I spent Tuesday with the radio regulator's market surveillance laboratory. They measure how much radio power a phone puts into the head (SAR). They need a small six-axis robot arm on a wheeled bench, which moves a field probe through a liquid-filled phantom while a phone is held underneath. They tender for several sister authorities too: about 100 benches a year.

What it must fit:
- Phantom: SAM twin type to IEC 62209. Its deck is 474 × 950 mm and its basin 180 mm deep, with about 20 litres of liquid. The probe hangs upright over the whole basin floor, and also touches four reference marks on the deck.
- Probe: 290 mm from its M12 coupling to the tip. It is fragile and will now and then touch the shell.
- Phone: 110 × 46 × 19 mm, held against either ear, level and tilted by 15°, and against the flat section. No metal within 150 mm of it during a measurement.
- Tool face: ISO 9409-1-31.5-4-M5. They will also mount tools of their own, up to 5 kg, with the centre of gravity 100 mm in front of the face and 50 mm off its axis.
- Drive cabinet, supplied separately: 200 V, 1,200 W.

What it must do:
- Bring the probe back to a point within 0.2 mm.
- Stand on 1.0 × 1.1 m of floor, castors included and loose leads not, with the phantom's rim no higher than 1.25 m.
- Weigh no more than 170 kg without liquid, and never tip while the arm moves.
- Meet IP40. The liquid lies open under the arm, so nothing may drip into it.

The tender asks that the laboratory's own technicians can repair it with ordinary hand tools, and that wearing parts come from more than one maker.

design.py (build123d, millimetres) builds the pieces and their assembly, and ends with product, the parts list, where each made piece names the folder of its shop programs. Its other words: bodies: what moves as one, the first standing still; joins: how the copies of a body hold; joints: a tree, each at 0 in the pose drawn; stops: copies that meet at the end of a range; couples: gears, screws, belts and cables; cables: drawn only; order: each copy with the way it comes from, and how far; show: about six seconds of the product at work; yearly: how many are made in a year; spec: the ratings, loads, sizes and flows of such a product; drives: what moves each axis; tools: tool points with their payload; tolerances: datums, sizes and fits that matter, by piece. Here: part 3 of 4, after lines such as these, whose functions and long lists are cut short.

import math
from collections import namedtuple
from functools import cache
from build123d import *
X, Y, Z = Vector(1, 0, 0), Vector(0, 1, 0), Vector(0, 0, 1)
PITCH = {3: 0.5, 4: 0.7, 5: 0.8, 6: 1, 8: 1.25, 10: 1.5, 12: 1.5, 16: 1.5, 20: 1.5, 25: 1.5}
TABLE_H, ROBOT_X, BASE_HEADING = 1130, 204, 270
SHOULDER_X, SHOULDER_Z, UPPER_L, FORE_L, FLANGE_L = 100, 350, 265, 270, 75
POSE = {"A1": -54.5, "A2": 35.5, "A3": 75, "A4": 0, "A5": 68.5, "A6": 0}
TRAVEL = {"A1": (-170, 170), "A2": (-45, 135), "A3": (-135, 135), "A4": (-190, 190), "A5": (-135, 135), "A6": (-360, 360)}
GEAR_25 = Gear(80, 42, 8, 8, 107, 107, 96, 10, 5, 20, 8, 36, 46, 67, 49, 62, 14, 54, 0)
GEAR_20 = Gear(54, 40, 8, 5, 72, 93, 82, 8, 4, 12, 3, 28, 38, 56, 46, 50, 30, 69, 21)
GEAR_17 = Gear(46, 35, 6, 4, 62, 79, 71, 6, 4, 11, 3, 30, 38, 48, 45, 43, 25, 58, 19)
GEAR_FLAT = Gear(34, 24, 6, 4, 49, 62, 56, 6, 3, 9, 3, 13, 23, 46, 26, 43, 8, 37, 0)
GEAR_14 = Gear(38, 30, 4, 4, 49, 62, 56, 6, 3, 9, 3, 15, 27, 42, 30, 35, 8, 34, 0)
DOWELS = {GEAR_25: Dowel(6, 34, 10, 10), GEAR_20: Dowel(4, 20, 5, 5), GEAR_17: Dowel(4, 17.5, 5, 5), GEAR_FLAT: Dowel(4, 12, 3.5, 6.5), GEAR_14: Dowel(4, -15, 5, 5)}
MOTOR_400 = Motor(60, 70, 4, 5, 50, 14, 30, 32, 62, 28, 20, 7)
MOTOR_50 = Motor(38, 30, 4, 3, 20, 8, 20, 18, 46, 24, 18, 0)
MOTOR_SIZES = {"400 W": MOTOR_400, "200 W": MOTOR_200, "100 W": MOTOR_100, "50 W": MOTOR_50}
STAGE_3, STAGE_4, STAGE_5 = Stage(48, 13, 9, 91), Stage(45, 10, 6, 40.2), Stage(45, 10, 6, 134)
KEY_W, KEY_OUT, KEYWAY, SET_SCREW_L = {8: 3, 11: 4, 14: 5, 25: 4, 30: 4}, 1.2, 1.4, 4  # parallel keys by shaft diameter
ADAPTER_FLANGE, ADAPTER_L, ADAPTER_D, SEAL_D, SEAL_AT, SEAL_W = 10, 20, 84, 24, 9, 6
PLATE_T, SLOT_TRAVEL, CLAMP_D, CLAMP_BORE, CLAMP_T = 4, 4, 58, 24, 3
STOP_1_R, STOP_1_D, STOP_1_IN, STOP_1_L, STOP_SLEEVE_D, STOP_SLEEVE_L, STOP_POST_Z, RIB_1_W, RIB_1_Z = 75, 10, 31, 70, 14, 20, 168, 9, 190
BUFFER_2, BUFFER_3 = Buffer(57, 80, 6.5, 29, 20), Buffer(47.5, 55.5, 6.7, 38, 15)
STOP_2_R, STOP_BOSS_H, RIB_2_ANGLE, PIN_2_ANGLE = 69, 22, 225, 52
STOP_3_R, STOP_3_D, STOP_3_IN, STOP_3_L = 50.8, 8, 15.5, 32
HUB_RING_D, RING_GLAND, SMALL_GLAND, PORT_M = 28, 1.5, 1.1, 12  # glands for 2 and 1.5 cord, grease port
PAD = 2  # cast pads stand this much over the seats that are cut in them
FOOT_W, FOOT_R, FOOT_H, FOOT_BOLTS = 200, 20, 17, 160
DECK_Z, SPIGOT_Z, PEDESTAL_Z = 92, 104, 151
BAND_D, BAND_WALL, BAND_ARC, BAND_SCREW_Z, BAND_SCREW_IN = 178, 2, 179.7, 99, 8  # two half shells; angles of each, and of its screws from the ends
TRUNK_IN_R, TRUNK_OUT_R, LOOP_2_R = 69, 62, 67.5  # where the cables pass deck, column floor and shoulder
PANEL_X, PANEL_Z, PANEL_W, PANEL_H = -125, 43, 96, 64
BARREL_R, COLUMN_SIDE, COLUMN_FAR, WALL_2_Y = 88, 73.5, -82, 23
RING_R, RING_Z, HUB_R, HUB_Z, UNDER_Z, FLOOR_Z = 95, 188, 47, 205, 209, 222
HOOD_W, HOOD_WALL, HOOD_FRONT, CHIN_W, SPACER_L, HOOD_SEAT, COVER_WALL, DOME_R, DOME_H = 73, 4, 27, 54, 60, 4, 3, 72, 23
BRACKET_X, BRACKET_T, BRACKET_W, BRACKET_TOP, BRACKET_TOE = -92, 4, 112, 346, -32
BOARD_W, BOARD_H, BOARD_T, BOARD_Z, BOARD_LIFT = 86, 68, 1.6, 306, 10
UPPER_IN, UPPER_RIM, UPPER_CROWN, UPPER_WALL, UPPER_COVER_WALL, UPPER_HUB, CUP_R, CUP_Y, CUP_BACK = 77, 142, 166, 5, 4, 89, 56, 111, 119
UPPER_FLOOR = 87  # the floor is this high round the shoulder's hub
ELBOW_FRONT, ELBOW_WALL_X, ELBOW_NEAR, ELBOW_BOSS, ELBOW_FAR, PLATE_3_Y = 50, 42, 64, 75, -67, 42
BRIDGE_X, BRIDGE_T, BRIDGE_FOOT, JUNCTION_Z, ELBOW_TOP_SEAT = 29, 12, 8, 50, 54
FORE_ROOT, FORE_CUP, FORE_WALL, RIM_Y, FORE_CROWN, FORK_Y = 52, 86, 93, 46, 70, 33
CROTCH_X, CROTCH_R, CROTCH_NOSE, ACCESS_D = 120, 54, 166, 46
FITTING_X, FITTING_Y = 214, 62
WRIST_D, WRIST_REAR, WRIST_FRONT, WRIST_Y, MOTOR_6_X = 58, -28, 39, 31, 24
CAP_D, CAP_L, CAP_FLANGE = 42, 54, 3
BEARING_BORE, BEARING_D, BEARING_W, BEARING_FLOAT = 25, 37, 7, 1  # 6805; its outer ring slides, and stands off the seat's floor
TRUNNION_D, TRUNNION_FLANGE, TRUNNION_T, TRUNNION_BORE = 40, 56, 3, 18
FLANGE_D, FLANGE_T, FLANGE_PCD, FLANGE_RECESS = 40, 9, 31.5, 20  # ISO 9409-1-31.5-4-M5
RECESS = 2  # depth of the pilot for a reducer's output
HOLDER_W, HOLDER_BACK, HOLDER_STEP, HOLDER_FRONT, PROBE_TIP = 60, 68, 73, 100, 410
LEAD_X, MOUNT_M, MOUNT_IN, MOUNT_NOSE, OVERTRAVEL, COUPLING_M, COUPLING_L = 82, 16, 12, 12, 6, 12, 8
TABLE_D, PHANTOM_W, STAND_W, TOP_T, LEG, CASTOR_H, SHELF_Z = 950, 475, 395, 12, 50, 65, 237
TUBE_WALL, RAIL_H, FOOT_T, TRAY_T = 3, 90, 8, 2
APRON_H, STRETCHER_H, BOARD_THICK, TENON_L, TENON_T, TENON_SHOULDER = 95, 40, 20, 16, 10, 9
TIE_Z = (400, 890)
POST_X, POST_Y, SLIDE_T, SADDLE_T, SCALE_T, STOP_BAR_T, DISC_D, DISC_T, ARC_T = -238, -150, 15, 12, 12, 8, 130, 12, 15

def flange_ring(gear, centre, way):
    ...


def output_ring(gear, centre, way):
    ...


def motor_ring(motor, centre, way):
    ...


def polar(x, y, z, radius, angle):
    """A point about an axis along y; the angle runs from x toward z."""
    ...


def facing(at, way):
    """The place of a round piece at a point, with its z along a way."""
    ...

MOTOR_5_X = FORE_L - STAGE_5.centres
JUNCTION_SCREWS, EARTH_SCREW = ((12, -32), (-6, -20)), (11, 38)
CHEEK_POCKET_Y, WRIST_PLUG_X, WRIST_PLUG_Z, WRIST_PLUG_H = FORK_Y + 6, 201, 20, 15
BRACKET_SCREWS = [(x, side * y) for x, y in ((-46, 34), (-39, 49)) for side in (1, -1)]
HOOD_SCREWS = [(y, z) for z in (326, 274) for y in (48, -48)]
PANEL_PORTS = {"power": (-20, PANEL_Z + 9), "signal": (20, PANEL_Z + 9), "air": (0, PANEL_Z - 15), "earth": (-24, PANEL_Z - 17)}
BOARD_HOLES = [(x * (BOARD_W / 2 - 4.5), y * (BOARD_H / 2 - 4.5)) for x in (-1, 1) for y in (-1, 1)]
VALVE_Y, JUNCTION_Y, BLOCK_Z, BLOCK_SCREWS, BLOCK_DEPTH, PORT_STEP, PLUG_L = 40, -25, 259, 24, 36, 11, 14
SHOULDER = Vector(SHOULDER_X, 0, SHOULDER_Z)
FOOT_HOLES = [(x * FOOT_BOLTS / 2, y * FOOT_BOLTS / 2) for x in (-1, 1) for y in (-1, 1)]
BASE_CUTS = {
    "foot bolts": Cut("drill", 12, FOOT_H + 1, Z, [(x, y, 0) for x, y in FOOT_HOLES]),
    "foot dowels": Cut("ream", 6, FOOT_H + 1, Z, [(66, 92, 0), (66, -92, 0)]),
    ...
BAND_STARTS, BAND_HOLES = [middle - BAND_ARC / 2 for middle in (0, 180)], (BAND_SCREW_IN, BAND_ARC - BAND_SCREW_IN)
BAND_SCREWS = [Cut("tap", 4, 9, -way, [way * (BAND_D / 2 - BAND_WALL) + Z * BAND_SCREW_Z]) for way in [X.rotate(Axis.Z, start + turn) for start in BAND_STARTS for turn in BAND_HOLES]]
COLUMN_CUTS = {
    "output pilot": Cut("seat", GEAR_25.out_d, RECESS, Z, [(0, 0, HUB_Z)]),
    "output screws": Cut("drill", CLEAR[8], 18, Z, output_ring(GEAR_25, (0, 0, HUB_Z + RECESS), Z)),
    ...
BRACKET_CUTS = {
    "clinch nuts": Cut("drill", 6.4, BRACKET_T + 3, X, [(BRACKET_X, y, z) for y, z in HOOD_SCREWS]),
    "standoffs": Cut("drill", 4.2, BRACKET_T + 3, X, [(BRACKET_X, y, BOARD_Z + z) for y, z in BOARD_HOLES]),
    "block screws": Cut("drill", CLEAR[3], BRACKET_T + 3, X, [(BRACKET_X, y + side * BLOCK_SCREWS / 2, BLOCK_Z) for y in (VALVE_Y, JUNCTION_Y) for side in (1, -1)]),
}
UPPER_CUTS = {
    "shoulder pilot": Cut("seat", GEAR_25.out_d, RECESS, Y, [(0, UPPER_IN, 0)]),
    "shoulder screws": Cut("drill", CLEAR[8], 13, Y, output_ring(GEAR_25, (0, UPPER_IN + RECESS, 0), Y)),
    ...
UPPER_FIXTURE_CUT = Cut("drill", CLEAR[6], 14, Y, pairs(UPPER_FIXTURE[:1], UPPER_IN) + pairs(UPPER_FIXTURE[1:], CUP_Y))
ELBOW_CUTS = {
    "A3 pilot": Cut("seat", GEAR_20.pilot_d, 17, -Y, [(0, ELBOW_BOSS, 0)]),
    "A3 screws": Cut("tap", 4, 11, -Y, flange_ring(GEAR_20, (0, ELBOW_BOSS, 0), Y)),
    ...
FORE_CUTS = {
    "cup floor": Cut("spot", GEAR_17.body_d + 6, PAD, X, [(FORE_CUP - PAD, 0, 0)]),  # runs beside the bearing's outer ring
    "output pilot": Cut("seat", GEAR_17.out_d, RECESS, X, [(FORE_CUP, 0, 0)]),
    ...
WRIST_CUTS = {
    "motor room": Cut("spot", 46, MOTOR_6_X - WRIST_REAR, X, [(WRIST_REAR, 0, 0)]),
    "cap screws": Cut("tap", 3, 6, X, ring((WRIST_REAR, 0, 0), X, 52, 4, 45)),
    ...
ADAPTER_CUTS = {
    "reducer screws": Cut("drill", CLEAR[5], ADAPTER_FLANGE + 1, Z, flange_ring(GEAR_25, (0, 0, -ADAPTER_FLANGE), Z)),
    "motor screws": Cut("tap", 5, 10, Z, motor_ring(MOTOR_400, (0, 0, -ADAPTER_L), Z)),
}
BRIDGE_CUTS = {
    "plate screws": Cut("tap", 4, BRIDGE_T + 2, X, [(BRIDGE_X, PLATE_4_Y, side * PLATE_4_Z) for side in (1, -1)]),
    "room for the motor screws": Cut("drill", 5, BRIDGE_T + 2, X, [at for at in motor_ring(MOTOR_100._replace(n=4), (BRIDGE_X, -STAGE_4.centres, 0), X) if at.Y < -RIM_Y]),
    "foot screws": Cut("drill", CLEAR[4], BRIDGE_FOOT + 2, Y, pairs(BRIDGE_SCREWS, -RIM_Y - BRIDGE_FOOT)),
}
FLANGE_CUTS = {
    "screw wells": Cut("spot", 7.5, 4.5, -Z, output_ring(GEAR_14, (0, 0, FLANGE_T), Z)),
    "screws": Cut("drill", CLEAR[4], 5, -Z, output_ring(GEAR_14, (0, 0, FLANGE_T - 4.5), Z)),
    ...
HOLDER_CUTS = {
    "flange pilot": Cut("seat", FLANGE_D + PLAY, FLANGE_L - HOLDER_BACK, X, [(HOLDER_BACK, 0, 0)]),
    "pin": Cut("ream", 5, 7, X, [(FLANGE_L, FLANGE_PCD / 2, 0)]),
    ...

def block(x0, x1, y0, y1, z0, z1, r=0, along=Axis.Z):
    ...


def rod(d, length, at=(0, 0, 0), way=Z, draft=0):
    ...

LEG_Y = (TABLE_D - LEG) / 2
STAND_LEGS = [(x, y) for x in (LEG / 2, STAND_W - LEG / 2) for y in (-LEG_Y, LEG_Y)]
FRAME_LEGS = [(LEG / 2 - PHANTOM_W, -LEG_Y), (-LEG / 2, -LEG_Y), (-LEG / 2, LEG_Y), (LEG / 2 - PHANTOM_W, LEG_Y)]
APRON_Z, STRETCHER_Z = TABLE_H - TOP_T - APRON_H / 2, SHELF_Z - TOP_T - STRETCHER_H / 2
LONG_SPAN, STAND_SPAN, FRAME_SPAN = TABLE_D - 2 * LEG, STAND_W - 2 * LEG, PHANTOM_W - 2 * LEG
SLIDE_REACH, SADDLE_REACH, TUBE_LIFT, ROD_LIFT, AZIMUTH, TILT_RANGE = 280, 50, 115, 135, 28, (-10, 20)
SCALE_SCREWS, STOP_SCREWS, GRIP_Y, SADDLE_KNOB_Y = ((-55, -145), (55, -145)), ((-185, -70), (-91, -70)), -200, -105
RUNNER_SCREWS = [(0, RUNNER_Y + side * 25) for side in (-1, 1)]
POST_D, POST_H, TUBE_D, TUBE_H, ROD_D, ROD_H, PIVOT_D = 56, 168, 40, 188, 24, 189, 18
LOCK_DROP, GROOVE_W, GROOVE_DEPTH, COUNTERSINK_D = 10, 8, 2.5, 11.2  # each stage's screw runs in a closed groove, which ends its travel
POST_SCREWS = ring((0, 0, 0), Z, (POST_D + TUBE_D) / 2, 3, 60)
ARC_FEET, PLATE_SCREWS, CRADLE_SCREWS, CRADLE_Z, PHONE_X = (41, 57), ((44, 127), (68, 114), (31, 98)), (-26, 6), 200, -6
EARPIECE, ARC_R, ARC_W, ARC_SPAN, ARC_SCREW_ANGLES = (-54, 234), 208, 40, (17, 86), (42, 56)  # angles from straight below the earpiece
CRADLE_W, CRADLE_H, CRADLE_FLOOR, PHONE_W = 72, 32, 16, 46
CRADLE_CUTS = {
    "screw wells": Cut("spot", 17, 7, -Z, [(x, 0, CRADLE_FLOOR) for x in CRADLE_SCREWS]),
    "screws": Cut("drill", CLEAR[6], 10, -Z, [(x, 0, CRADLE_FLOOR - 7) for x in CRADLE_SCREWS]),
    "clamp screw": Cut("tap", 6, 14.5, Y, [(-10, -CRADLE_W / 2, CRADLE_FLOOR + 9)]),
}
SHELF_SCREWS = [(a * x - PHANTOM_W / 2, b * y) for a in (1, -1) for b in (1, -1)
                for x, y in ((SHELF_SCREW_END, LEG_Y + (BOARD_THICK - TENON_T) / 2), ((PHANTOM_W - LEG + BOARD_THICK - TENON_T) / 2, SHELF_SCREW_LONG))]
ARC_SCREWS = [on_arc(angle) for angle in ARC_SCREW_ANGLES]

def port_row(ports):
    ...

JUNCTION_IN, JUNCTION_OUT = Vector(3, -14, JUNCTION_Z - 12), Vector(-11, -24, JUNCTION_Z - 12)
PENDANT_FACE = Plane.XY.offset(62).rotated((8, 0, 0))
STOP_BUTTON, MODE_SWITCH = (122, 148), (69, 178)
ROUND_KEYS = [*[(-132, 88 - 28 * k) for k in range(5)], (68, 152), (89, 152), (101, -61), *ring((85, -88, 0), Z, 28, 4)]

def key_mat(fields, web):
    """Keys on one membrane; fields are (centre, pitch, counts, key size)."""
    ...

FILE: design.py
def make_pendant_keys():
    return key_mat([((-14, 104), (20, 0), (8, 1), (13, 10)), ((-14, -57), (20, 0), (7, 1), (13, 10)), ((-106, 22), (0, 23), (1, 6), (14, 11)), ((87, 17), (0, 23), (1, 6), (24, 11)),
                    ((-120, -80), (14, 16), (3, 4), (9, 10))], (-9.5, 23.5, 195, 163))


def make_pendant_keyboard():
    return key_mat([((-14, -95), (15, 17), (10, 3), (11, 12))], (-14, -95, 137, 36))


METER_FACE = Plane.XY.offset(160).rotated((0, 17, 0))
METER_L, METER_W, METER_H = 300, 216, 76


def make_meter_case():
    with BuildPart() as part:
        add(METER_FACE.location * block(-4, METER_L, -METER_W / 2, METER_W / 2, -METER_H, 0, 4, Axis.X))
        add([METER_FACE.location * block(-7, -3, y - 6, y + 6, z - 3, z + 3) for y in range(-50, 100, 18) for z in (-50, -64)])
        add([METER_FACE.location * rod(10, 5, (-3, y, z), -X) for y in (-92, -73) for z in (-18, -37)])
        with BuildSketch(Plane.XZ.offset(METER_W / 2 - 1), Plane.XZ.offset(-METER_W / 2 - 6)):  # tilt handle
            SlotCenterPoint((-19, 61), (-43, 10), 20)
        extrude(amount=7)
        add(block(-54, -30, -METER_W / 2, METER_W / 2, 0, 12, 4, Axis.Y))
        split(bisect_by=Plane.XY)
    return part.part


def make_meter_display():
    with BuildPart() as part:
        add(METER_FACE.location * block(-5.5, -4, -58, 100, -38, -7))
    return part.part


def make_phone():
    with BuildPart() as part:
        add(block(-55, 55, -PHONE_W / 2, PHONE_W / 2, 0, 18, 14))
        fillet(part.edges().group_by(Axis.Z)[-1], 4)
        add(block(-42, -4, -15, 15, 17, 19, 2), mode=Mode.SUBTRACT)
        with BuildSketch(Plane.XY.offset(18)):
            with Locations((24, 0)), GridLocations(10, 11, 4, 3):
                Rectangle(7, 8)
        extrude(amount=1)
    return part.part


# ---------------------------------------------------------------- Where each copy goes, in the order of assembly
BASE = Pos(ROBOT_X, 0, TABLE_H) * Rot(0, 0, BASE_HEADING)
COLUMN = BASE * Rot(0, 0, POSE["A1"])
UPPER = COLUMN * Pos(SHOULDER) * Rot(0, POSE["A2"] - 90, 0)
ELBOW = UPPER * Pos(UPPER_L, 0, 0) * Rot(0, POSE["A3"], 0)
FORE = ELBOW * Rot(POSE["A4"], 0, 0)
WRIST = FORE * Pos(FORE_L, 0, 0) * Rot(0, POSE["A5"], 0)
TOOL = WRIST * Rot(POSE["A6"], 0, 0)
Link = namedtuple("Link", "body frame")
bench, base, column, upper, elbow = Link("bench", Location()), Link("bench", BASE), Link("column", COLUMN), Link("upper arm", UPPER), Link("elbow", ELBOW)
fore, wrist, tool = Link("forearm", FORE), Link("wrist", WRIST), Link("flange", TOOL)
PLACES, BODIES, JOINS, JOINTS, STOPS, COUPLES, SCREWS, MOTORS = {}, {"bench": []}, [], [], [], [], set(), {}


def on(link, at, way=Z, body=None):
    return Link(body or link.body, link.frame * facing(at, way))


def point(link, at=(0, 0, 0)):
    return [round(v, 4) for v in (link.frame * Pos(Vector(at))).position]


def heading(link, way=Z):
    return [round(v, 7) for v in (link.frame * Pos(way)).position - link.frame.position]


def fit(piece, link, place=Location()):
    """One more copy of the piece on that link; gives its name."""
    PLACES.setdefault(piece, []).append(link.frame * place)
    name = f"{piece}-{len(PLACES[piece])}"
    BODIES.setdefault(link.body, []).append(name)
    return name


def put(copies, link=bench, way=Z, travel=150):
    return {"put": [copies] if isinstance(copies, str) else copies, "from": heading(link, way), "travel": travel}


def aside(name, steps, link=bench, way=Z, travel=200):
    return [{"group": name, "steps": steps}, put("@" + name, link, way, travel)]


def joined(copy, how, *others):
    JOINS.extend([copy, other, how] for other in others)
    return copy


def screws(m, length, link, points, way, grip=0, travel=0):
    """Cap screws that come from way; their heads bear grip above the points."""
    SCREWS.add((m, length))
    return put([fit(f"Screw M{m}x{length}", on(link, Vector(at) + way * grip, way)) for at in points], link, way, travel or length + 12)


def screws_in(cut, length, link, grip, travel=0):
    return screws(cut.d, length, link, cut.at, -cut.way, grip, travel)


def cable_clamp(piece, casting, link, at, way):
    """Holds one end of a rolling cable loop."""
    return put(joined(fit(piece, on(link, at, way)), "press", casting), link, way)


def buffers(piece, size, casting, link, centre, angle):
    """A pair, bonded to the two flanks of a stop rib."""
    planes = [Plane(Vector(centre) - way * size.thick / 2, x_dir=polar(0, 0, 0, 1, angle), z_dir=way) for way in (Y, -Y)]
    return [joined(fit(piece, link, plane.location), "glue", casting) for plane in planes]


def hinge(name, parent, child, at=(0, 0, 0), way=Z):
    span = {"range": [end - POSE[name] for end in TRAVEL[name]]} if name in TRAVEL else {}
    JOINTS.append({"name": name, "type": "hinge", "on": parent.body, "moves": child.body, "at": point(child, at), "axis": heading(child, way), **span})


def setting(kind, parent, child, way, holds_by, stops=(), at=(0, 0, 0)):
    """A joint without a drive; stops are (value, copy, copy)."""
    span = {"range": [stop[0] for stop in stops]} if stops else {}
    JOINTS.append({"name": child.body, "type": kind, "on": parent.body, "moves": child.body, "at": point(child, at), "axis": heading(child, way), "holds_by": holds_by, **span})
    STOPS.extend({"joint": child.body, "at": value, "between": pair} for value, *pair in stops)


def motor(axis, size, seat):
    rotor = Link(f"{axis} rotor", seat.frame)
    hinge(rotor.body, seat, rotor)
    MOTORS[axis] = [fit(f"Stator {size}", seat), fit(f"Rotor {size}", rotor), fit(f"Brake {size}", seat), fit(f"Encoder {size}", seat)]
    return put(MOTORS[axis] + [fit(f"Rotor bearing {size}", on(seat, -Z * depth)) for depth in (8, MOTOR_SIZES[size].stator)], seat, -Z, 100)


def reducer(axis, seat, shaft, ratio, travel=150):
    output = OUTPUTS[axis]
    parts = [fit(f"{axis} circular spline", seat), fit(f"{axis} bearing outer ring", seat), fit(f"{axis} bearing inner ring", output),
             fit(f"{axis} flexspline", output), fit(f"{axis} wave generator", Link(shaft, seat.frame))]
    COUPLES.append({"follows": shaft, "drive": axis, "ratio": ratio, "between": [parts[4], parts[3]], "unit": True})
    return put(parts, seat, Z, travel)


def press_dowel(axis, gear, link_copy):
    """Into the link that the axis turns, while it lies alone on the press's anvil."""
    output, dowel = OUTPUTS[axis], DOWELS[gear]
    pin = fit("Dowel" if gear is GEAR_25 else "Small dowel", on(output, (dowel.radius, 0, -dowel.inside)))
    return put(joined(pin, "press", link_copy), output, -Z, 60)


def direct_drive(axis, seat, ratio):
    """Motor, adapter and size 25 reducer, built on the bench and screwed in from the output side."""
    adapter = on(seat, -Z * GEAR_25.back)
    face = on(adapter, -Z * ADAPTER_L)
    first = fit("Motor adapter", adapter)
    steps = [put(first), put(joined(fit("Lip seal", on(adapter, -Z * (SEAL_AT + SEAL_W))), "press", first), seat), motor(axis, "400 W", face),
             screws_in(ADAPTER_CUTS["motor screws"], 16, adapter, MOTOR_400.flange), put(fit("O-ring", on(adapter, -Z * RING_GLAND / 2)), seat),
             reducer(axis, seat, f"{axis} rotor", ratio),
             put(fit("Shaft screw with thread lock", on(face, Z * (MOTOR_400.shaft_l + 3), body=f"{axis} rotor")), face)]
    return [*aside(f"drive {axis}", steps, seat), screws(5, 60, seat, flange_ring(GEAR_25, -Z * GEAR_25.step, Z), Z),
            put(fit("Hub O-ring", on(OUTPUTS[axis], Z * RING_GLAND / 2)), seat)]


def pulley(piece, hub, shaft_d, width, way):
    """The key carries the torque; the set screw bears on the key. Every screw that spins with a shaft goes in with thread lock."""
    return [put(fit(piece, hub), hub, way, 30), put(fit("Set screw", on(hub, (shaft_d / 2 + KEY_OUT + SET_SCREW_L, 0, width / 2), X)), hub, X, 25)]


def belt_reducer(axis, seat, ratio, gear, stage, piece):
    shaft = on(seat, -Z * gear.tail, body=f"{axis} input")
    hinge(shaft.body, seat, shaft, Z * (gear.tail - gear.back))
    return [reducer(axis, seat, shaft.body, ratio), *pulley(piece, shaft, gear.shaft_d, stage.width, -Z)]


def belt_motor(axis, size, face, stage, piece, driven):
    """The endless belt is hung on the motor's flanged pulley on the bench; it slides onto the driven pulley, which has no flanges, from the end."""
    spec, wheel = MOTOR_SIZES[size], (face.frame.inverse() * PLACES[driven][0] * Pos(0, 0, stage.width / 2)).position
    hub = on(face, Z * (wheel.Z - stage.width / 2), body=f"{axis} rotor")
    steps = [motor(axis, size, face), screws(4, 10, face, motor_ring(spec, (0, 0, 0), Z), -Z, spec.flange), *pulley(piece, hub, spec.shaft_d, stage.width, Z)]
    belt = fit(f"{axis} belt", face, Plane(wheel, x_dir=X * wheel.X, z_dir=Y).location)
    COUPLES.append({"follows": f"{axis} rotor", "drive": f"{axis} input", "between": [steps[2]["put"][0], f"{driven}-1"], "belt": belt})
    return [*steps, {"put": [belt], "in_place": "wound"}]


SEAT_1, SEAT_2 = on(base, Z * (HUB_Z + RECESS)), on(column, SHOULDER + Y * (UPPER_IN + RECESS), Y)
SEAT_3, SEAT_4 = on(elbow, Y * (CUP_Y + RECESS), Y), on(elbow, X * (FORE_CUP + RECESS), X)
SEAT_5, SEAT_6 = on(fore, (FORE_L, RECESS - WRIST_Y, 0), Y), on(wrist, X * (FLANGE_L - FLANGE_T), X)
FACE_3 = on(elbow, (-STAGE_3.centres, PLATE_3_Y - PLATE_T, 0), Y)
FACE_4 = Link(elbow.body, on(elbow, (BRIDGE_X - PLATE_T, -STAGE_4.centres, 0), X).frame * Rot(0, 0, 180))
FACE_5, FACE_6 = on(fore, (MOTOR_5_X, -RIM_Y, 0), -Y), on(wrist, X * MOTOR_6_X, X)
OUTPUTS = {"A1": on(column, Z * (HUB_Z + RECESS)), "A2": on(upper, Y * (UPPER_IN + RECESS), Y), "A3": on(upper, (UPPER_L, CUP_Y + RECESS, 0), Y),
           "A4": on(fore, X * (FORE_CUP + RECESS), X), "A5": on(wrist, Y * (RECESS - WRIST_Y), Y), "A6": on(tool, X * (FLANGE_L - FLANGE_T), X)}
for axis_name, parent_link, child_link in zip(TRAVEL, (base, column, upper, elbow, fore, wrist), (column, upper, elbow, fore, wrist, tool)):
    hinge(axis_name, parent_link, Link(child_link.body, OUTPUTS[axis_name].frame))


def build_stand():
    """The robot's table: MIG welded, then powder coated."""
    legs = [fit("Stand tie leg" if x < LEG else "Stand leg", bench, Pos(x, y, CASTOR_H + FOOT_T)) for x, y in STAND_LEGS]

    def rails(z):
        sides = [joined(fit("Stand long rail", on(bench, (STAND_LEGS[k][0], -LONG_SPAN / 2, z), Y)), "weld", legs[k], legs[k + 1]) for k in (0, 2)]
        return sides + [joined(fit("Stand end rail", on(bench, (LEG, STAND_LEGS[k][1], z), X)), "weld", legs[k], legs[k + 2]) for k in (0, 1)]

    top_z = TABLE_H - TOP_T - RAIL_H / 2
    low, high = rails(SHELF_Z - TRAY_T - RAIL_H / 2), rails(top_z)
    bearers = [joined(fit("Stand bearer", on(bench, (LEG - 5, y, top_z), X)), "weld", *high[:2]) for y in (-115, 115)]
    return [put(legs), put([joined(fit("Stand foot", bench, Pos(x, y, CASTOR_H)), "weld", leg) for leg, (x, y) in zip(legs, STAND_LEGS)], way=-Z, travel=30), put(low, travel=1000),
            put(joined(fit("Stand shelf", bench, Pos(0, 0, SHELF_Z - TRAY_T)), "weld", *low), travel=900), put(high), put(bearers),
            put(joined(fit("Stand top", bench, Pos(0, 0, TABLE_H - TOP_T)), "weld", *high, *bearers)),
            put([fit("Stand castor", bench, Pos(x, y, CASTOR_H)) for x, y in STAND_LEGS], way=-Z, travel=30)]

def build_frame():
    """The phantom's table: glued beech, with no metal near the phone."""
    kinds = ("Frame leg", "Frame front tie leg", "Frame rear tie leg", "Frame leg")
    legs = [fit(kind, bench, Pos(x, y, CASTOR_H) * Rot(0, 0, 90 * k)) for k, (kind, (x, y)) in enumerate(zip(kinds, FRAME_LEGS))]

    def rails(k, length):
        middle, out = (Vector(FRAME_LEGS[k]) + Vector(FRAME_LEGS[k - 3])) / 2, (-Y, X, Y, -X)[k]
        return [joined(fit(f"{length} {kind}", bench, Plane(middle + Z * z - out * TENON_T / 2, x_dir=Z.cross(out), z_dir=out).location), "glue", legs[k], legs[k - 3])
                for kind, z in (("apron", APRON_Z), ("stretcher", STRETCHER_Z))]

    front, right, rear, left = rails(0, "End"), rails(1, "Long"), rails(2, "End"), rails(3, "Long")
    shelf = joined(fit("Frame shelf", bench, Pos(0, 0, SHELF_Z - TOP_T)), "glue", front[1], right[1], rear[1], left[1])
    steps = [put(legs[0]), put(front, way=X), put(legs[1], way=X), put(right + left, way=Y), put(shelf, way=Y, travel=1000),
             *aside("rear end", [put(legs[3]), put(rear, way=X), put(legs[2], way=X)], way=Y),
             *[put(fit("Shelf screw", bench, Pos(x, y, SHELF_Z))) for x, y in SHELF_SCREWS], put([fit("Leg insert", bench, Pos(x, y, TABLE_H - TOP_T)) for x, y in FRAME_LEGS]),
             put([fit("Frame castor", bench, Pos(x, y, CASTOR_H)) for x, y in FRAME_LEGS], way=-Z, travel=50)]
    ties = [(y, z) for y in (-LEG_Y, LEG_Y) for z in TIE_Z]
    return [*aside("phantom table", steps, way=-X), put([fit("Tie rod", on(bench, (-85, y, z), X)) for y, z in ties], way=X, travel=140),
            *[put([fit("Tie nut", on(bench, way * LEG + Vector(0, y, z), way)) for y, z in ties], way=way, travel=40) for way in (X, -X)]]


def build_positioner():
    slide = on(bench, (POST_X, POST_Y, SHELF_Z), body="slide")
    saddle = on(slide, Z * SLIDE_T, body="saddle")
    stage, stem = on(saddle, Z * SADDLE_T, body="lift tube"), on(saddle, Z * SADDLE_T, body="lift rod")
    disc = Link("turntable", stem.frame * Pos(0, 0, ROD_H) * Rot(0, 0, AZIMUTH))
    arc = on(disc, (0, ARC_T / 2, DISC_T), -Y)
    tilt, cradle = Link("tilt", arc.frame), on(disc, Z * (DISC_T + CRADLE_Z), body="tilt")
    phone = on(cradle, (PHONE_X, 0, CRADLE_FLOOR), body="phone")
    thumbs = lambda piece, link, points, way=Z: put([fit(piece, on(link, at, way)) for at in points], link, way, 45)
    lock = lambda link, d, height: thumbs("Short thumb screw", link, [(d / 2 - GROOVE_DEPTH + THUMBS["Short thumb screw"][1], 0, height - LOCK_DROP)], X)
    setting("slide", bench, slide, Y, ["Runner-1", "Frame shelf-1"], [(side * SLIDE_REACH - POST_Y, "Runner-1", "Frame shelf-1") for side in (-1, 1)])
    setting("slide", slide, saddle, X, ["Saddle-1", "Clamp knob-1"], [(side * SADDLE_REACH, "Saddle-1", "Clamp knob-1") for side in (-1, 1)])
    setting("slide", saddle, stage, Z, ["Lift tube-1", "Short thumb screw-1"], [(0, "Lift tube-1", "Saddle-1"), (TUBE_LIFT, "Lift tube-1", "Short thumb screw-1")])
    setting("slide", stage, stem, Z, ["Lift rod-1", "Short thumb screw-2"], [(0, "Lift rod-1", "Saddle-1"), (ROD_LIFT, "Lift rod-1", "Short thumb screw-2")])
    setting("hinge", stem, disc, Z, ["Turntable-1", "Clamp knob-2"])
    setting("hinge", disc, tilt, -Z, ["Tilt arm-1", "Arc-1"], [(TILT_RANGE[0], "Arc-1", "Long thumb screw-2"), (TILT_RANGE[1], "Arc-1", "Long thumb screw-1")], EARPIECE)
    JOINTS.append({"name": "phone", "type": "slide", "on": tilt.body, "moves": phone.body, "at": point(phone), "axis": heading(phone, -X), "range": [0, 100], "loose": True})
    return [put(fit("Slide", slide)), put(fit("Runner", on(slide, -Z * TOP_T)), way=-Z, travel=30), thumbs("Runner knob", slide, [(x, y, SLIDE_T) for x, y in RUNNER_SCREWS]),
            put(fit("Stop bar", Link(bench.body, slide.frame))), thumbs("Stop bar screw", Link(bench.body, slide.frame), [(x, y, STOP_BAR_T) for x, y in STOP_SCREWS]),
            put(fit("Scale bar", on(slide, Z * SLIDE_T))), thumbs("Thumb screw", slide, [(x, y, SLIDE_T + SCALE_T) for x, y in SCALE_SCREWS]), thumbs("Grip knob", slide, [(0, GRIP_Y, SLIDE_T)]),
            *aside("post", [put(fit("Saddle", saddle)), put(fit("Post", on(saddle, Z * SADDLE_T))), thumbs("Post screw", saddle, POST_SCREWS, -Z)]),
            thumbs("Clamp knob", slide, [(0, SADDLE_KNOB_Y, SLIDE_T + SADDLE_T)]),
            put(fit("Lift tube", stage), travel=200), lock(on(saddle, Z * SADDLE_T), TUBE_D, POST_H), put(fit("Lift rod", stem), travel=200), lock(stage, ROD_D, TUBE_H),
            put(fit("Turntable", disc)), thumbs("Clamp knob", stem, [Z * (ROD_H + DISC_T)]), put(fit("Arc", arc)), thumbs("Thumb screw", disc, [X * x for x in ARC_FEET], -Z),
            put(fit("Tilt arm", on(tilt, -Z * ARC_T)), tilt, -Z), thumbs("Long thumb screw", tilt, [at + Z * ARC_T for at in ARC_SCREWS]),
            put(fit("Cradle plate", tilt), tilt), thumbs("Long thumb screw", tilt, [(x, y, ARC_T) for x, y in PLATE_SCREWS]),
            put(fit("Cradle", cradle)), thumbs("Thumb screw", cradle, CRADLE_CUTS["screws"].at), put(fit("Phone", phone)),
            thumbs("Thumb screw", cradle, [(-10, -PHONE_W / 2 - THUMBS["Thumb screw"][1], CRADLE_FLOOR + 9)], -Y),
            put(fit("Phantom top", bench, Pos(0, 0, TABLE_H - TOP_T))), put(fit("Phantom shell", bench, Pos(0, 0, TABLE_H)), travel=220),
            thumbs("Top screw", bench, [(x, y, TABLE_H) for x, y in FRAME_LEGS])]


def build_base():
    """The harness comes made up. Its trunk is clamped in the deck, and laid in its loop round the open pedestal once the column is on."""
    panel, pin = on(base, X * (PANEL_X - PLATE_T), X), on(base, (0, STOP_1_R, STOP_POST_Z - STOP_1_IN))
    port = lambda name: on(panel, PANEL_PORTS[name], -Z)
    return [put([joined(fit(piece, on(base, Vector(at) - Z * 10)), how, "Stand top-1") for piece, how, at in zip(("Dowel", "Diamond pin"), ("press", "glue"), BASE_CUTS["foot dowels"].at)]),
            put(fit("Base", base)), cable_clamp("Trunk clamp", "Base-1", base, BASE_CUTS["cable way"].at[0], Z),
            put([fit("Foot washer", on(base, (x, y, FOOT_H - 2))) for x, y in FOOT_HOLES]), screws(10, 30, base, BASE_CUTS["foot bolts"].at, Z, FOOT_H),
            *direct_drive("A1", SEAT_1, -80), put(joined(fit("Stop pin", pin), "glue", "Base-1")), put(joined(fit("Stop sleeve", on(pin, Z * (STOP_1_L - STOP_SLEEVE_L - 1))), "press", "Stop pin-1")),
            put(fit("Connector panel", panel), panel, -Z), screws_in(BASE_CUTS["panel screws"], 10, base, PLATE_T),
            put([fit("Power socket", port("power")), fit("Signal socket", port("signal")), fit("Air fitting", port("air"))], panel, -Z), put(fit("Earth stud", port("earth")), panel, -Z)]


def build_shoulder():
    """The bundle is laid round reducer 2 before the upper arm goes on. The grease ports also let a key reach the screw in the motor's shaft."""
    trunk_way, wall_way, floor_way = (-TRUNK_OUT_R, 0, FLOOR_Z), COLUMN_CUTS["cable way"].at[0] - Y * 12, (LOOP_2_R, UPPER_FLOOR, 0)
    return [*aside("column", [put(fit("Column", column)), press_dowel("A1", GEAR_25, "Column-1"), cable_clamp("Trunk clamp", "Column-1", column, trunk_way, Z),
                              {"put": cable_clamp("Bundle clamp", "Column-1", column, wall_way, -Y)["put"], "path": [heading(column, -Y * 20), heading(column, -X * 200)]},
                              put(buffers("Shoulder buffer", BUFFER_2, "Column-1", column, SHOULDER + Y * (UPPER_IN - 1.5 - BUFFER_2.thick / 2), RIB_2_ANGLE), column, Y)]),
            put(fit("Clamp ring", on(column, Z * FLOOR_Z)), column, -X), screws(8, 30, column, output_ring(GEAR_25, Z * FLOOR_Z, Z), Z, CLAMP_T),
            put(fit("Grease plug", on(column, Z * FLOOR_Z))), *direct_drive("A2", SEAT_2, -100),
            *aside("upper arm", [put(fit("Upper arm", upper)), press_dowel("A2", GEAR_25, "Upper arm-1"), press_dowel("A3", GEAR_20, "Upper arm-1"),
                                 screws_in(UPPER_CUTS["stop bolts"], 20, upper, 0), cable_clamp("Bundle clamp", "Upper arm-1", upper, floor_way, Y),
                                 put(buffers("Elbow buffer", BUFFER_3, "Upper arm-1", upper, (UPPER_L, UPPER_IN + 0.5 + BUFFER_3.thick / 2, 0), 0), upper, -Y)], upper, Y),
            put(fit("Clamp ring", on(upper, Y * UPPER_HUB, Y)), upper, Y), screws(8, 30, upper, output_ring(GEAR_25, Y * UPPER_HUB, Y), Y, CLAMP_T),
            put(fit("Grease plug", on(upper, Y * UPPER_HUB, Y)), upper, Y)]


def build_elbow():
    gear_3, gear_4 = belt_reducer("A3", SEAT_3, 50, GEAR_20, STAGE_3, "Elbow pulley"), belt_reducer("A4", SEAT_4, -50, GEAR_17, STAGE_4, "Roll pulley")
    steps = [put(fit("Elbow housing", elbow)), *aside("gear A3", gear_3, elbow, Y), screws_in(ELBOW_CUTS["A3 screws"], 20, elbow, GEAR_20.back - GEAR_20.front),
             put(joined(fit("Elbow stop pin", on(elbow, (-STOP_3_R, ELBOW_BOSS - STOP_3_IN, 0), Y)), "glue", "Elbow housing-1"), elbow, Y), put(fit("Elbow sleeve", OUTPUTS["A3"]), elbow, Y),
             *aside("motor A3", [put(fit("Elbow motor plate", FACE_3)), *belt_motor("A3", "200 W", FACE_3, STAGE_3, "Wide motor pulley", "Elbow pulley")], elbow, -Y),
             screws_in(ELBOW_CUTS["plate screws"], 10, elbow, PLATE_T),
             put(fit("Elbow junction", elbow), elbow, -Y), screws(3, 10, elbow, ELBOW_CUTS["junction screws"].at + ELBOW_CUTS["earth screw"].at, Z),
             *aside("motor A4", [put(fit("Roll motor plate", FACE_4)), *belt_motor("A4", "100 W", FACE_4, STAGE_4, "Motor pulley", "Roll pulley"),
                                 put(fit("Motor bridge", elbow), elbow, X), screws_in(BRIDGE_CUTS["plate screws"], 12, elbow, PLATE_T)], elbow, -Y),
             screws_in(ELBOW_CUTS["bridge screws"], 16, elbow, BRIDGE_FOOT),
             *aside("gear A4", gear_4, elbow, X), screws_in(ELBOW_CUTS["A4 screws"], 16, elbow, GEAR_17.back - GEAR_17.front)]
    return [*aside("elbow", steps, elbow, -Y, 50), screws(5, 16, upper, output_ring(GEAR_20, (UPPER_L, CUP_BACK, 0), Y), Y), screws_in(UPPER_CUTS["earth screw"], 5, upper, 0)]


def build_wrist():
    """The 6805 is pressed onto the trunnion by its inner ring, on the bench; its outer ring then slides into the wrist.
    Grease holds the O-rings in their glands. Motor 6's face and screws shut the back of its reducer's grease room, and go in with liquid gasket."""
    trunnion, bearing = on(fore, (FORE_L, RIM_Y, 0), Y), on(wrist, Y * (WRIST_Y + BEARING_FLOAT - BEARING_W), Y)
    rings = [fit("Wrist bearing outer ring", bearing), joined(fit("Wrist bearing inner ring", Link(fore.body, bearing.frame)), "press", "Trunnion-1")]
    flange, sleeve = OUTPUTS["A6"], joined(fit("Roll sleeve", OUTPUTS["A4"]), "press", "Forearm-1")
    return [*aside("forearm", [put(fit("Forearm", fore)), press_dowel("A4", GEAR_17, "Forearm-1"), put(sleeve, fore, -X)], fore, X, 150),
            screws(4, 12, fore, output_ring(GEAR_17, X * FORE_WALL, X), X),
            cable_clamp("Wrist clamp", "Roll sleeve-1", fore, X * (FORE_WALL - 3), X), screws(3, 5, fore, FORE_CUTS["earth seat"].at, X, -PAD / 2, 100),
            put(joined(fit("Access plug", on(fore, X * CROTCH_NOSE, X)), "snap", "Forearm-1"), fore, X),
            *aside("wrist housing", [put(fit("Wrist housing", wrist)), press_dowel("A5", GEAR_FLAT, "Wrist housing-1"),
                                     put(fit("Pivot O-ring", on(OUTPUTS["A5"], Z * SMALL_GLAND / 2)), wrist, -Y, 30)], fore, X, 150),
            *aside("gear A5", belt_reducer("A5", SEAT_5, -50, GEAR_FLAT, STAGE_5, "Wrist pulley"), fore, -Y), screws_in(FORE_CUTS["reducer screws"], 16, fore, GEAR_FLAT.back - GEAR_FLAT.front),
            screws(4, 12, wrist, WRIST_CUTS["output screws"].at, Y, 5.5),
            *aside("trunnion", [put(fit("Trunnion", trunnion)), put(rings, fore, -Y), put(joined(fit("Trunnion liner", on(trunnion, Z * TRUNNION_T)), "press", "Trunnion-1"), fore, Y)], fore, Y),
            screws_in(FORE_CUTS["trunnion screws"], 8, fore, TRUNNION_T),
            put([joined(fit("Dowel", on(fore, Vector(at) + Y * 1.5, -Y)), "glue", "Forearm-1") for at in FORE_CUTS["stop pins"].at], fore, Y),
            put(joined(fit("Hole plug", on(fore, FORE_CUTS["gauge hole"].at[0], Y)), "press", "Forearm-1"), fore, Y),
            put(fit("Wrist junction", fore), fore, Y), screws_in(FORE_CUTS["plug screws"], 20, fore, WRIST_PLUG_H),
            *aside("motor A5", [put(fit("Wrist motor plate", FACE_5)), *belt_motor("A5", "100 W", FACE_5, STAGE_5, "Motor pulley", "Wrist pulley")], fore, -Y),
            screws_in(FORE_CUTS["plate screws"], 10, fore, PLATE_T),
            motor("A6", "50 W", FACE_6), screws(3, 10, wrist, WRIST_CUTS["motor screws"].at, X, travel=80),
            put(fit("Wrist O-ring", on(wrist, X * (WRIST_FRONT - SMALL_GLAND / 2), X)), wrist, X, 40),
            reducer("A6", SEAT_6, "A6 rotor", -50, 40), screws_in(WRIST_CUTS["reducer screws"], 20, wrist, GEAR_14.back - GEAR_14.front, 80),
            screws(3, 8, Link("A6 rotor", FACE_6.frame), [Z * MOTOR_50.shaft_l], Z, 3, 80),
            *aside("tool flange", [put(fit("Tool flange", flange)), press_dowel("A6", GEAR_14, "Tool flange-1"),
                                   put(fit("Flange O-ring", on(flange, Z * SMALL_GLAND / 2)), tool, -X, 30)], tool, X, 30),
            screws(4, 12, flange, FLANGE_CUTS["screws"].at, Z)]


def fit_probe():
    """The lead goes through the gland and is plugged onto the mount's tail from the holder's open back. The probe yields along its axis when it touches.
    The locating pin is set in the holder with retaining compound, so that the flange's face stays free for other tools."""
    mount, probe = on(tool, X * HOLDER_FRONT, X), on(tool, X * HOLDER_FRONT, X, body="probe")
    unit = [fit("Probe mount", mount), fit("Probe socket", probe)]
    setting("slide", tool, probe, -Z, unit, [(0, *unit), (OVERTRAVEL, *unit)])
    return [*aside("holder", [put(fit("Probe holder", tool)), put(joined(fit("Tool pin", on(tool, (FLANGE_L - 5, FLANGE_PCD / 2, 0), X)), "glue", "Probe holder-1"), tool, -X, 30),
                              put(unit, tool, X), put(fit("Gland", on(tool, HOLDER_CUTS["gland thread"].at[0], -Z)), tool, -Z)], tool, X, 30),
            screws(5, 20, tool, HOLDER_CUTS["screws"].at, X, travel=80),
            put([fit("Probe plug", probe), fit("Probe collar", probe), joined(fit("Probe stem", probe), "glue", "Probe plug-1", "Probe collar-1")], tool, X, 20)]


def close_covers():
    """The leads are plugged in, the belts tensioned and the axes mastered first."""
    wall, dome = on(column, X * BRACKET_X, X), on(column, SHOULDER + Y * COLUMN_FAR, -Y)
    board = on(wall, (0, BOARD_Z, BOARD_LIFT))
    steps = [put(fit("Hood bracket", column)),
             put([joined(fit("Clinch nut", on(wall, (y, z, BRACKET_T))), "press", "Hood bracket-1") for y, z in HOOD_SCREWS], wall),
             put([joined(fit("Standoff", on(board, (x, y, -BOARD_LIFT))), "press", "Hood bracket-1") for x, y in BOARD_HOLES], wall, -Z),
             put(fit("Battery board", board), wall), screws(3, 8, board, BOARD_HOLES, Z, BOARD_T)]
    return [*aside("bracket", steps, column, -X), screws(4, 12, column, BRACKET_SCREWS, Z, FLOOR_Z + BRACKET_T),
            put([fit(piece, column, Pos(BRACKET_X + BRACKET_T, y, BLOCK_Z)) for piece, y in (("Valve block", VALVE_Y), ("Junction block", JUNCTION_Y))], wall, Z, 30),
            screws(3, 10, column, BRACKET_CUTS["block screws"].at, -X),
            *[put(fit("Band", base, Pos(0, 0, DECK_Z) * Rot(0, 0, start)), base, way, 110) for start, way in zip(BAND_STARTS, (X, -X))],
            *[put(fit("Band screw", on(base, cut.at[0] - cut.way * BAND_WALL, -cut.way)), base, -cut.way, 20) for cut in BAND_SCREWS],
            put([fit("Spacer", on(wall, at, -Z)) for at in HOOD_SCREWS], wall, -Z),
            *aside("hood", [put(fit("Hood", column)), put(joined(fit("Hood seal", column), "glue", "Hood-1"), column, X)], column, -X, 260), screws(5, 12, wall, HOOD_SCREWS, -Z, SPACER_L + HOOD_SEAT, 40),
            put(fit("Dome", dome), dome), screws_in(COLUMN_CUTS["dome screws"], 10, column, 4),
            put([joined(fit(piece, on(upper, (x, CUP_BACK - 1, z), Y)), "press", "Upper arm-1")  # they shut the floor of the elbow's cup
                 for piece, (x, _, z) in zip(("Hole plug", "Fixture plug", "Fixture plug"), UPPER_CUTS["A3 gauge hole"].at + UPPER_FIXTURE_CUT.at[2:])], upper, Y),
            put(fit("Upper arm cover", upper), upper, Y), screws_in(UPPER_CUTS["cover screws"], 10, upper, 4),
            put(fit("Elbow cover", elbow), elbow, -Y), screws_in(ELBOW_CUTS["cover screws"], 10, elbow, 4),
            put(fit("Belt cover", fore), fore, -Y), screws_in(FORE_CUTS["belt cover screws"], 10, fore, 4),
            *aside("cable cover", [put(fit("Cable cover", fore)), put(fit("Air fitting", on(fore, (FITTING_X, FITTING_Y, 0), Y)), fore, Y),
                                   put(fit("Lock nut", on(fore, (FITTING_X, FITTING_Y - 3, 0), -Y)), fore, -Y)])[:1],
            {"put": ["@cable cover"], "path": [heading(fore, Y * 6.5), heading(fore, X * 4 + Y * 0.2), heading(fore, X * 18), heading(fore, Y * 60)]}, screws_in(FORE_CUTS["cable cover screws"], 10, fore, 4),
            put(fit("Motor cap", on(wrist, X * WRIST_REAR, -X)), wrist, -X), screws_in(WRIST_CUTS["cap screws"], 8, wrist, CAP_FLANGE)]


def lay_instruments():
    keys = Link(bench.body, PENDANT.frame * PENDANT_FACE.location)
    pendant = [*[fit(f"Pendant {part}", PENDANT) for part in ("case", "screen", "keys", "keyboard")], *[fit("Pendant round key", on(keys, at)) for at in ROUND_KEYS],
               fit("Pendant stop button", on(keys, STOP_BUTTON)), fit("Pendant mode switch", on(keys, MODE_SWITCH)), fit("Pendant jog knob", on(keys, (112, 37, -18), X))]
    meter = [fit(f"Meter {part}", METER) for part in ("case", "display")]
    JOINS.extend([unit[0], "Stand top-1", "rests"] for unit in (pendant, meter))
    JOINS.append([meter[0], "Phantom shell-1", "rests"])
    return [put(pendant, way=-Y, travel=450), {"put": meter, "path": [[0, 0, 10], [0, 400, 0]]}]


# Nylon thumb screws: thread, length, and the head's diameter and height
THUMBS = {"Short thumb screw": (6, 16, 14, 6), "Thumb screw": (6, 25, 14, 6), "Long thumb screw": (6, 30, 14, 6), "Top screw": (6, 25, 20, 4),
          "Grip knob": (10, 12, 20, 8), "Clamp knob": (10, 25, 26, 8), "Runner knob": (10, 35, 26, 8)}
PENDANT, METER = Link("bench", Pos(222, -275, TABLE_H) * Rot(0, 0, -24)), Link("bench", Pos(16, 260, TABLE_H) * Rot(0, 0, 20))
ORDER = [*build_stand(), *build_frame(), *build_positioner(), *build_base(), *build_shoulder(), *build_elbow(), *build_wrist(), *close_covers(), *fit_probe(), *lay_instruments()]


# ---------------------------------------------------------------- Harness
# A point of a cable's way; across is the direction of a bundle's breadth there, and flat how far it is spread from round (0) to two layers (1)
Knot = namedtuple("Knot", "body at along across flat", defaults=(None, None, 0))
POWER_TRUNK_D, SIGNAL_TRUNK_D, AIR_D, ENCODER_D = 9.5, 7, 4, 3.5
LEAD_D = {"A1": 6, "A2": 6, "A3": 5, "A4": 4.5, "A5": 4.5, "A6": 3.8}
POWER_LAY, SIGNAL_LAY, AIR_LAY, BUNDLE_LAY, EARTH_LAY, WRIST_LAY, FLAT_SPREAD, FLAT_LAYER = Vector(0, 3.5), Vector(0, -5), Vector(-5.2, -2), 5.5, 7.4, 3.5, 1.9, 2.2
TRUNK_BEND, TRUNK_FOLD, TRUNK_FOLD_Z, TRUNK_FOLD_ANGLE = 36.5, 28.5, 152, 275
LOOP_BEND, LOOP_FOLD, LOOP_FOLD_Y, LOOP_FOLD_ANGLE = 21.5, 18, 43, 378


def way(link, *points):
    return [Knot(link.body, Vector(point(link, at))) for at in points]


def through(link, at, along, across=None):
    return [Knot(link.body, Vector(point(link, at)), Vector(heading(link, Vector(along).normalized())), across and Vector(heading(link, across)))]


def coil(hub, radius, angle, height, flat=0, climb=0):
    """A knot on a cylinder about the hub's z, that heads round it or climbs at an angle."""
    turned_hub = Link(hub.body, hub.frame * Rot(0, 0, angle))
    return through(turned_hub, (radius, 0, height), Y.rotate(Axis.X, climb), X)[0]._replace(flat=flat)


def fold(hub, radius, angle, height, bend, climbs, flat=0):
    """An arc on that cylinder, from the angle and height at which it has its first climb; a positive bend turns upward from the way round."""
    spots = [-Y.rotate(Axis.Z, climb) * bend for climb in climbs]
    return [coil(hub, radius, angle + math.degrees((at.X - spots[0].X) / radius), height + at.Y - spots[0].Y, flat, climb) for at, climb in zip(spots, climbs)]


def headed(path):
    """Each knot without a heading takes that of the circle through it and its neighbours."""
    chords = [b.at - a.at for a, b in zip(path, path[1:])]
    return [knot._replace(along=knot.along or (a / a.length ** 2 + b / b.length ** 2).normalized()) for knot, a, b in zip(path, chords[:1] + chords, chords + chords[-1:])]


def strand(bundle, lay):
    """One lead of a bundle, beside its centre line."""
    spread, across, out = Vector(FLAT_SPREAD * lay.X, math.copysign(FLAT_LAYER, lay.Y)), None, []
    for knot in headed(bundle):
        across = knot.across or across
        across, offset = (across - knot.along * across.dot(knot.along)).normalized(), lay + (spread - lay) * knot.flat
        out.append(knot._replace(at=knot.at + across * offset.X + knot.along.cross(across) * offset.Y))
    return out


def cable(d, finish, *runs):
    knots = headed([knot for run in runs for knot in run])
    return {"d": d, "finish": finish, "through": [[knot.body, [round(v, 2) for v in knot.at], [round(v, 3) for v in knot.along]] for knot in knots]}


# The trunk rolls round A1 behind the band, and the arm's bundle round reducer 2; each fold moves at half its joint's rate.
TRUNK_LOW, TRUNK_HIGH, TRUNK_MID_R = TRUNK_FOLD_Z - TRUNK_FOLD, TRUNK_FOLD_Z + TRUNK_FOLD, (TRUNK_IN_R + TRUNK_OUT_R) / 2
TRUNK = [*fold(base, TRUNK_IN_R, 180, TRUNK_LOW - TRUNK_BEND, -TRUNK_BEND, (90, 60, 30, 0)), coil(base, TRUNK_IN_R - 1.5, 242, TRUNK_LOW),
         *fold(base, TRUNK_MID_R, TRUNK_FOLD_ANGLE, TRUNK_LOW, TRUNK_FOLD, (0, 45, 90)), *fold(column, TRUNK_MID_R, TRUNK_FOLD_ANGLE - POSE["A1"], TRUNK_LOW, TRUNK_FOLD, (0, 135, 180))[1:],
         *[coil(column, TRUNK_OUT_R + out, angle, TRUNK_HIGH, climb=180) for angle, out in ((300, 1.5), (271, 0), (242, 0))],
         *fold(column, TRUNK_OUT_R, 180, TRUNK_HIGH + TRUNK_BEND, -TRUNK_BEND, (90, 120, 150, 180))[::-1], coil(column, TRUNK_OUT_R, 180, FLOOR_Z + 2, climb=90)]
BARREL, HUB = on(column, SHOULDER, Y), on(upper, (0, 0, 0), Y)
LOOP_LOW, LOOP_HIGH = LOOP_FOLD_Y - LOOP_FOLD, LOOP_FOLD_Y + LOOP_FOLD
BUNDLE = [*through(column, (SHOULDER_X - LOOP_2_R - LOOP_BEND, 9 - LOOP_BEND, SHOULDER_Z), X, Y), coil(BARREL, LOOP_2_R, 180, 9, climb=90),
          *fold(BARREL, LOOP_2_R, 180, 14, -LOOP_BEND, (90, 45, 0)), coil(BARREL, LOOP_2_R, 240, 30, 0.5, -9), *[coil(BARREL, LOOP_2_R, angle, LOOP_LOW, 1) for angle in (282, 314, 346)],
          *fold(BARREL, LOOP_2_R, LOOP_FOLD_ANGLE, LOOP_LOW, LOOP_FOLD, (0, 45, 90), 1), *fold(HUB, LOOP_2_R, LOOP_FOLD_ANGLE + 90 - POSE["A2"], LOOP_LOW, LOOP_FOLD, (0, 135, 180), 1)[1:],
          *fold(HUB, LOOP_2_R, 0, LOOP_HIGH + LOOP_BEND, -LOOP_BEND, (90, 135, 180))[::-1], coil(HUB, LOOP_2_R, 0, UPPER_FLOOR + 2, climb=90),
          *through(upper, (90, 114, 0), (6, 1, 0), -Y), *through(upper, (UPPER_L - 23, 144, 0), X, -Y), *through(upper, (UPPER_L, 121, 0), -Y, -X),
          *through(upper, (UPPER_L, 82, 0), -Y, -X.rotate(Axis.Y, POSE["A3"] / 2)), *through(elbow, (0, 43, 0), -Y, -X)]
# The wrist's leads leave the junction backward, and turn onto A4 in a slack loop; they twist over the 200 from there to their clamp in the forearm.
WRIST_LOOP_X, WRIST_LOOP = JUNCTION_OUT.X - PLUG_L, Vector(0, JUNCTION_OUT.Y, JUNCTION_OUT.Z) / 2
WRIST_BUNDLE = [*through(elbow, X * WRIST_LOOP_X + WRIST_LOOP * 2, -X, WRIST_LOOP.cross(X).normalized()), *through(elbow, X * (WRIST_LOOP_X - WRIST_LOOP.length) + WRIST_LOOP, -WRIST_LOOP),
                *through(elbow, X * WRIST_LOOP_X, X), *through(elbow, X * 26, X), *through(fore, X * (FORE_WALL - 3), X, Y)]

def harness():
    power, signal, air, earth = "black rubber", "grey rubber", "#3a78d0 plastic", "green rubber"
    block_front, board_x = BRACKET_X + BRACKET_T + BLOCK_DEPTH + PLUG_L, BRACKET_X + BOARD_LIFT + 2
    panel = lambda name, y=0, z=0, along=X: through(base, Vector(PANEL_X + 10, *PANEL_PORTS[name]) + Vector(0, y, z), along)
    junction = lambda k: through(column, (block_front, JUNCTION_Y + port_row(5)[k], BLOCK_Z), X)
    board = lambda k: through(column, (board_x, -28 + 14 * k, BOARD_Z + 22), X)
    lead = lambda k: strand(BUNDLE, X.rotate(Axis.Z, 45 * (k + 0.5)) * BUNDLE_LAY)
    to_junction = lambda x, z: through(elbow, JUNCTION_IN + Vector(x, PLUG_L, z), -Y)
    wrist_lead = lambda k: strand(WRIST_BUNDLE, X.rotate(Axis.Z, 72 * k) * WRIST_LAY)
    wrist_plug = lambda end, side: through(fore, (WRIST_PLUG_X + end * (8 + PLUG_L), RIM_Y + 3, WRIST_PLUG_Z + side * 4.5), X)
    return [
        cable(POWER_TRUNK_D, power, panel("power", 0, 4, (3, 1, 0)), through(base, (-98, -14, 56), (3, 1, 0)), strand(TRUNK, POWER_LAY), through(column, (-TRUNK_OUT_R, -POWER_LAY.Y, BLOCK_Z - 20), Z)),
        cable(SIGNAL_TRUNK_D, signal, panel("signal", 0, 3), way(base, (-77, 9, 66)), strand(TRUNK, SIGNAL_LAY), way(column, (-60, 10, 261), (-62, 9, 267)), through(column, (board_x, 5, BOARD_Z - 23), (-4, 0, 1))),
        cable(AIR_D, air, through(base, (PANEL_X + 5, *PANEL_PORTS["air"]), X), way(base, (-77, 1, 51)), strand(TRUNK, AIR_LAY), way(column, (-53, 16, 242)), through(column, (-56, 27, 244), (-1, 2, 0))),
        cable(LEAD_D["A1"], power, panel("power", 3, -5), way(base, (-76, -3, 30), (-42, 26, 28), (-9, 39, 49)), through(base, (0, 33.5, 79), Z)),
        cable(ENCODER_D, signal, panel("signal", 0, -4), way(base, (-60, 24, 46)), through(base, (-6, 28, 42), X)),
        cable(2.5, earth, panel("power", -6, -5), way(base, (-104, -25, 36)), panel("earth", along=-X)),
        *[cable(1.5, finish, through(column, (board_x, y, BOARD_Z - 24), X), through(column, (-64, y + 6, BLOCK_Z + 9), -Z)) for finish, y in ((power, 20), (signal, 22), (signal, 24), (signal, 26))],
        cable(LEAD_D["A2"], power, junction(0), way(column, (2, -46, 272), (52, -44, 305)), through(column, (93, -43, 316.5), X)),
        cable(ENCODER_D, signal, board(0), way(column, (0, -48, 330), (56, -64, 326), (76, -82, 323)), through(column, (94, -86, 322), X)),
        cable(LEAD_D["A3"], power, junction(4), way(column, (-12, 10, 290), (-13, 6, 341)), lead(0), way(elbow, (-14, 17, -9), (-56, -1, -31)), through(elbow, (-84, -2, -33.5), -X)),
        cable(ENCODER_D, signal, board(4), way(column, (-37, 10, 340), (-31, 6, 343)), lead(1), way(elbow, (-11, 11, -19), (-30, -15, -29), (-56, -36, -30)), through(elbow, (-85, -44, -28), -X)),
        cable(ENCODER_D, signal, board(1), way(column, (-44, -14, 337), (-37, -14, 340)), lead(2), way(elbow, (-16, 9, -9), (-34, -3, -14), (-49, -17, -18)), through(elbow, (-55, -34.2, -20), -Y)),
        cable(LEAD_D["A4"], power, junction(1), way(column, (-24, -36, 264), (-8, -21, 348)), lead(3), way(elbow, (-13, -11, -19), (-15, -17, -21)), through(elbow, (-18, -33.2, -23.5), -Y)),
        cable(ENCODER_D, signal, board(2), way(column, (-42, -8, 336), (-16, -15, 344)), lead(4), way(elbow, (6, 34, 4)), to_junction(6, -3)),
        cable(LEAD_D["A5"], power, junction(2), way(column, (-14, -22, 294), (-14, -22, 298)), lead(5), way(elbow, (5, 20, 25), (5, 17, 30)), to_junction(2.5, 3)),
        cable(LEAD_D["A6"], power, junction(3), way(column, (-15, -13, 292), (-15, -13, 296)), lead(6), way(elbow, (-1, 23, 20), (-1, 20, 25)), to_junction(-2.5, 3)),
        cable(ENCODER_D, signal, board(3), way(column, (-35, 3, 336), (-29, 1, 338)), lead(7), way(elbow, (-4, 9, 33)), to_junction(-6, -3)),
        cable(AIR_D, air, through(column, (block_front, VALVE_Y - PORT_STEP, BLOCK_Z), X), way(column, (-21, 26, 266), (-17, -1, 324), (-11, -7, 338)), BUNDLE, way(elbow, (0, 39, 0)), to_junction(0, -3)),
        cable(2, earth, through(elbow, (14, JUNCTION_IN.Y, 46), Y), through(elbow, (EARTH_SCREW[0], EARTH_SCREW[1] - 1.5, 46), Y)),  # its ring lug and nut aren't drawn
        cable(2, earth, through(upper, (UPPER_L - GEAR_20.out_pcd / 2 + 2, CUP_BACK + 2, 1.5), Y), through(upper, (UPPER_L - 11.5, CUP_BACK + 8.5, 3.5), (5, 0, 2)),
              strand(BUNDLE[-3:], X.rotate(Axis.Z, 315) * EARTH_LAY), way(elbow, (-8, 27, 24)), through(elbow, (-8, JUNCTION_IN.Y, 46), -Y)),  # its ring lug isn't drawn
        cable(LEAD_D["A5"], power, wrist_lead(2), way(fore, (102, -3, 6), (106, -3, 9)), through(fore, (129, -3, 24), X)),
        cable(ENCODER_D, signal, wrist_lead(3), way(fore, (102, 2, 1), (111, 18, 9), (115, 25, 13)), through(fore, (130, 34, 19.5), X)),
        cable(LEAD_D["A6"], power, wrist_lead(1), way(fore, (114, 21, 16), (117, 27, 19), (135, 46, 23)), wrist_plug(-1, 1)),
        cable(ENCODER_D, signal, wrist_lead(0), way(fore, (104, 9, 1), (116, 24, 7), (125, 39, 15)), wrist_plug(-1, -1)),
        cable(AIR_D, air, wrist_lead(4), way(fore, (110, 21, -9), (113, 39, -9), (140, 64, -7), (180, 47, -5), (187, 43, -4)), through(fore, (FITTING_X, FITTING_Y - 7, 0), Y)),
        cable(2, earth, strand(WRIST_BUNDLE, X.rotate(Axis.Z, 184) * 1.5 * WRIST_LAY), through(fore, (98, -5, -1), X), through(fore, (104.3, -11.3, -1.8), -Y),
              through(fore, (FORE_WALL + PAD + 2, -GEAR_17.out_pcd / 2, -2.5), -X)),  # its ring lug isn't drawn
        # Motor 6's flying leads twist freely from the junction, through the trunnion's liner, to the motor
        cable(LEAD_D["A6"], power, wrist_plug(1, 1), way(fore, (244, 58, 16), (251, 62, 12)), through(wrist, (4, 49, 2.5), -Y),
              through(wrist, (5, 32.5, 2.5), -Y), through(wrist, (-6.7, 20.8, 2.5), -X), through(wrist, (-18, 20.8, 2.5), -X)),
        cable(3, signal, wrist_plug(1, -1), way(fore, (249, 61, 9), (261, 61, 2)), through(wrist, (2, 49, -2.5), -Y),
              through(wrist, (3, 31, -2.5), -Y), through(wrist, (-7.5, 20.5, -2.5), -X), through(wrist, (-19.5, 20.4, -2.5), -X), through(wrist, (-31, 17.8, -2.5), -X), through(wrist, (-54, 17, -2.5), -X)),
        # Outside: the probe's lead to the voltmeter, and the pendant's cord on its way to the cabinet.
        # The lead hangs free, so with the probe on, the controller keeps A4 and A6 within 90 degrees of zero.
        # The cables from the panel to the cabinet and the voltmeter's cords are left out
        cable(6, "dark grey rubber", through(tool, (LEAD_X, 0, -4), -Z), through(tool, (LEAD_X, 0, -54), -Z),
              way(column, (370, -15, 404), (280, -35, 391), (205, -58, 402), (140, -62, 438), (80, -55, 441), (-80, -14, 388), (-176, -4, 345), (-226, 12, 270)),
              way(bench, (432, 100, 1310), (437, 45, 1215), (493, -60, 1145), (508, -135, 1106), (470, -200, 1074), (415, -150, 1040), (415, 0, 1075), (402, 50, 1140), (374, 140, 1172), (358, 290, 1190)),
              way(METER, (316, -32, 48), (279, -30, 46))),
        cable(10, "#77848c rubber", way(PENDANT, (-128, -126, 26), (-132, -150, 22)),
              way(bench, *[(x, y, TABLE_H + z) for x, y, z in ((26, -394, 8), (46, -432, 6), (100, -456, 6), (170, -456, 6), (265, -440, 6), (356, -392, 8), (405, -388, 2), (435, -390, -34), (462, -390, -110),
                                                                 (468, -390, -220), (452, -390, -345), (418, -380, -500), (408, -300, -800), (408, 0, -1124))])),
    ]


# ---------------------------------------------------------------- Pieces
ORANGE, BLACK = "#f06c0c paint", "#141414 paint"
# The foundry solution treats and ages the castings to T6; they are machined in that state
MADE = {
    ("aluminium A356", ORANGE): ["Base", "Column", "Hood", "Upper arm", "Upper arm cover", "Elbow housing", "Forearm"],
    ("aluminium A356", BLACK): ["Wrist housing"],
    ("PA12", ORANGE): ["Dome", "Elbow cover", "Belt cover", "Cable cover"],
    ("aluminium 6061-T6", BLACK): ["Motor cap", "Probe holder"],
    ("aluminium 5052-H32", BLACK): ["Band"],
    ("aluminium 6061-T6", "aluminium"): ["Motor adapter", "Motor bridge", "Elbow pulley", "Roll pulley", "Wrist pulley"],
    ("steel C45", "blackened steel"): ["Trunnion", "Tool flange"],
    ("mild steel S235", "zinc steel"): ["Connector panel", "Elbow motor plate", "Roll motor plate", "Wrist motor plate", "Hood bracket"],
    ("structural steel S355", "zinc steel"): ["Clamp ring"],
    ("FR4", "green plastic"): ["Battery board"],
    ("mild steel S235", BLACK): ["Stand leg", "Stand tie leg", "Stand long rail", "Stand end rail", "Stand bearer", "Stand top", "Stand shelf", "Stand foot"],
    ("beech", BLACK): ["Frame leg", "Frame front tie leg", "Frame rear tie leg", "Long apron", "End apron", "Long stretcher", "End stretcher"],
    ("plywood", BLACK): ["Frame shelf", "Phantom top"],
    ("rubber PU", "black rubber"): ["Shoulder buffer", "Elbow buffer"],
    ("acetal (POM)", "black plastic"): ["Elbow sleeve", "Roll sleeve", "Slide", "Runner", "Saddle", "Scale bar", "Stop bar", "Post", "Lift tube", "Lift rod", "Turntable", "Arc", "Tilt arm",
                                        "Cradle plate", "Cradle"],
}


def thread(male, d, start, end, pitch=None):
    return {"male": male, "d": d, "pitch": pitch or PITCH[d], "from": list(Vector(start)), "to": list(Vector(end))}


def stud(d, length, pitch=None):
    return [thread(True, d, (0, 0, 0), (0, 0, -length), pitch)]
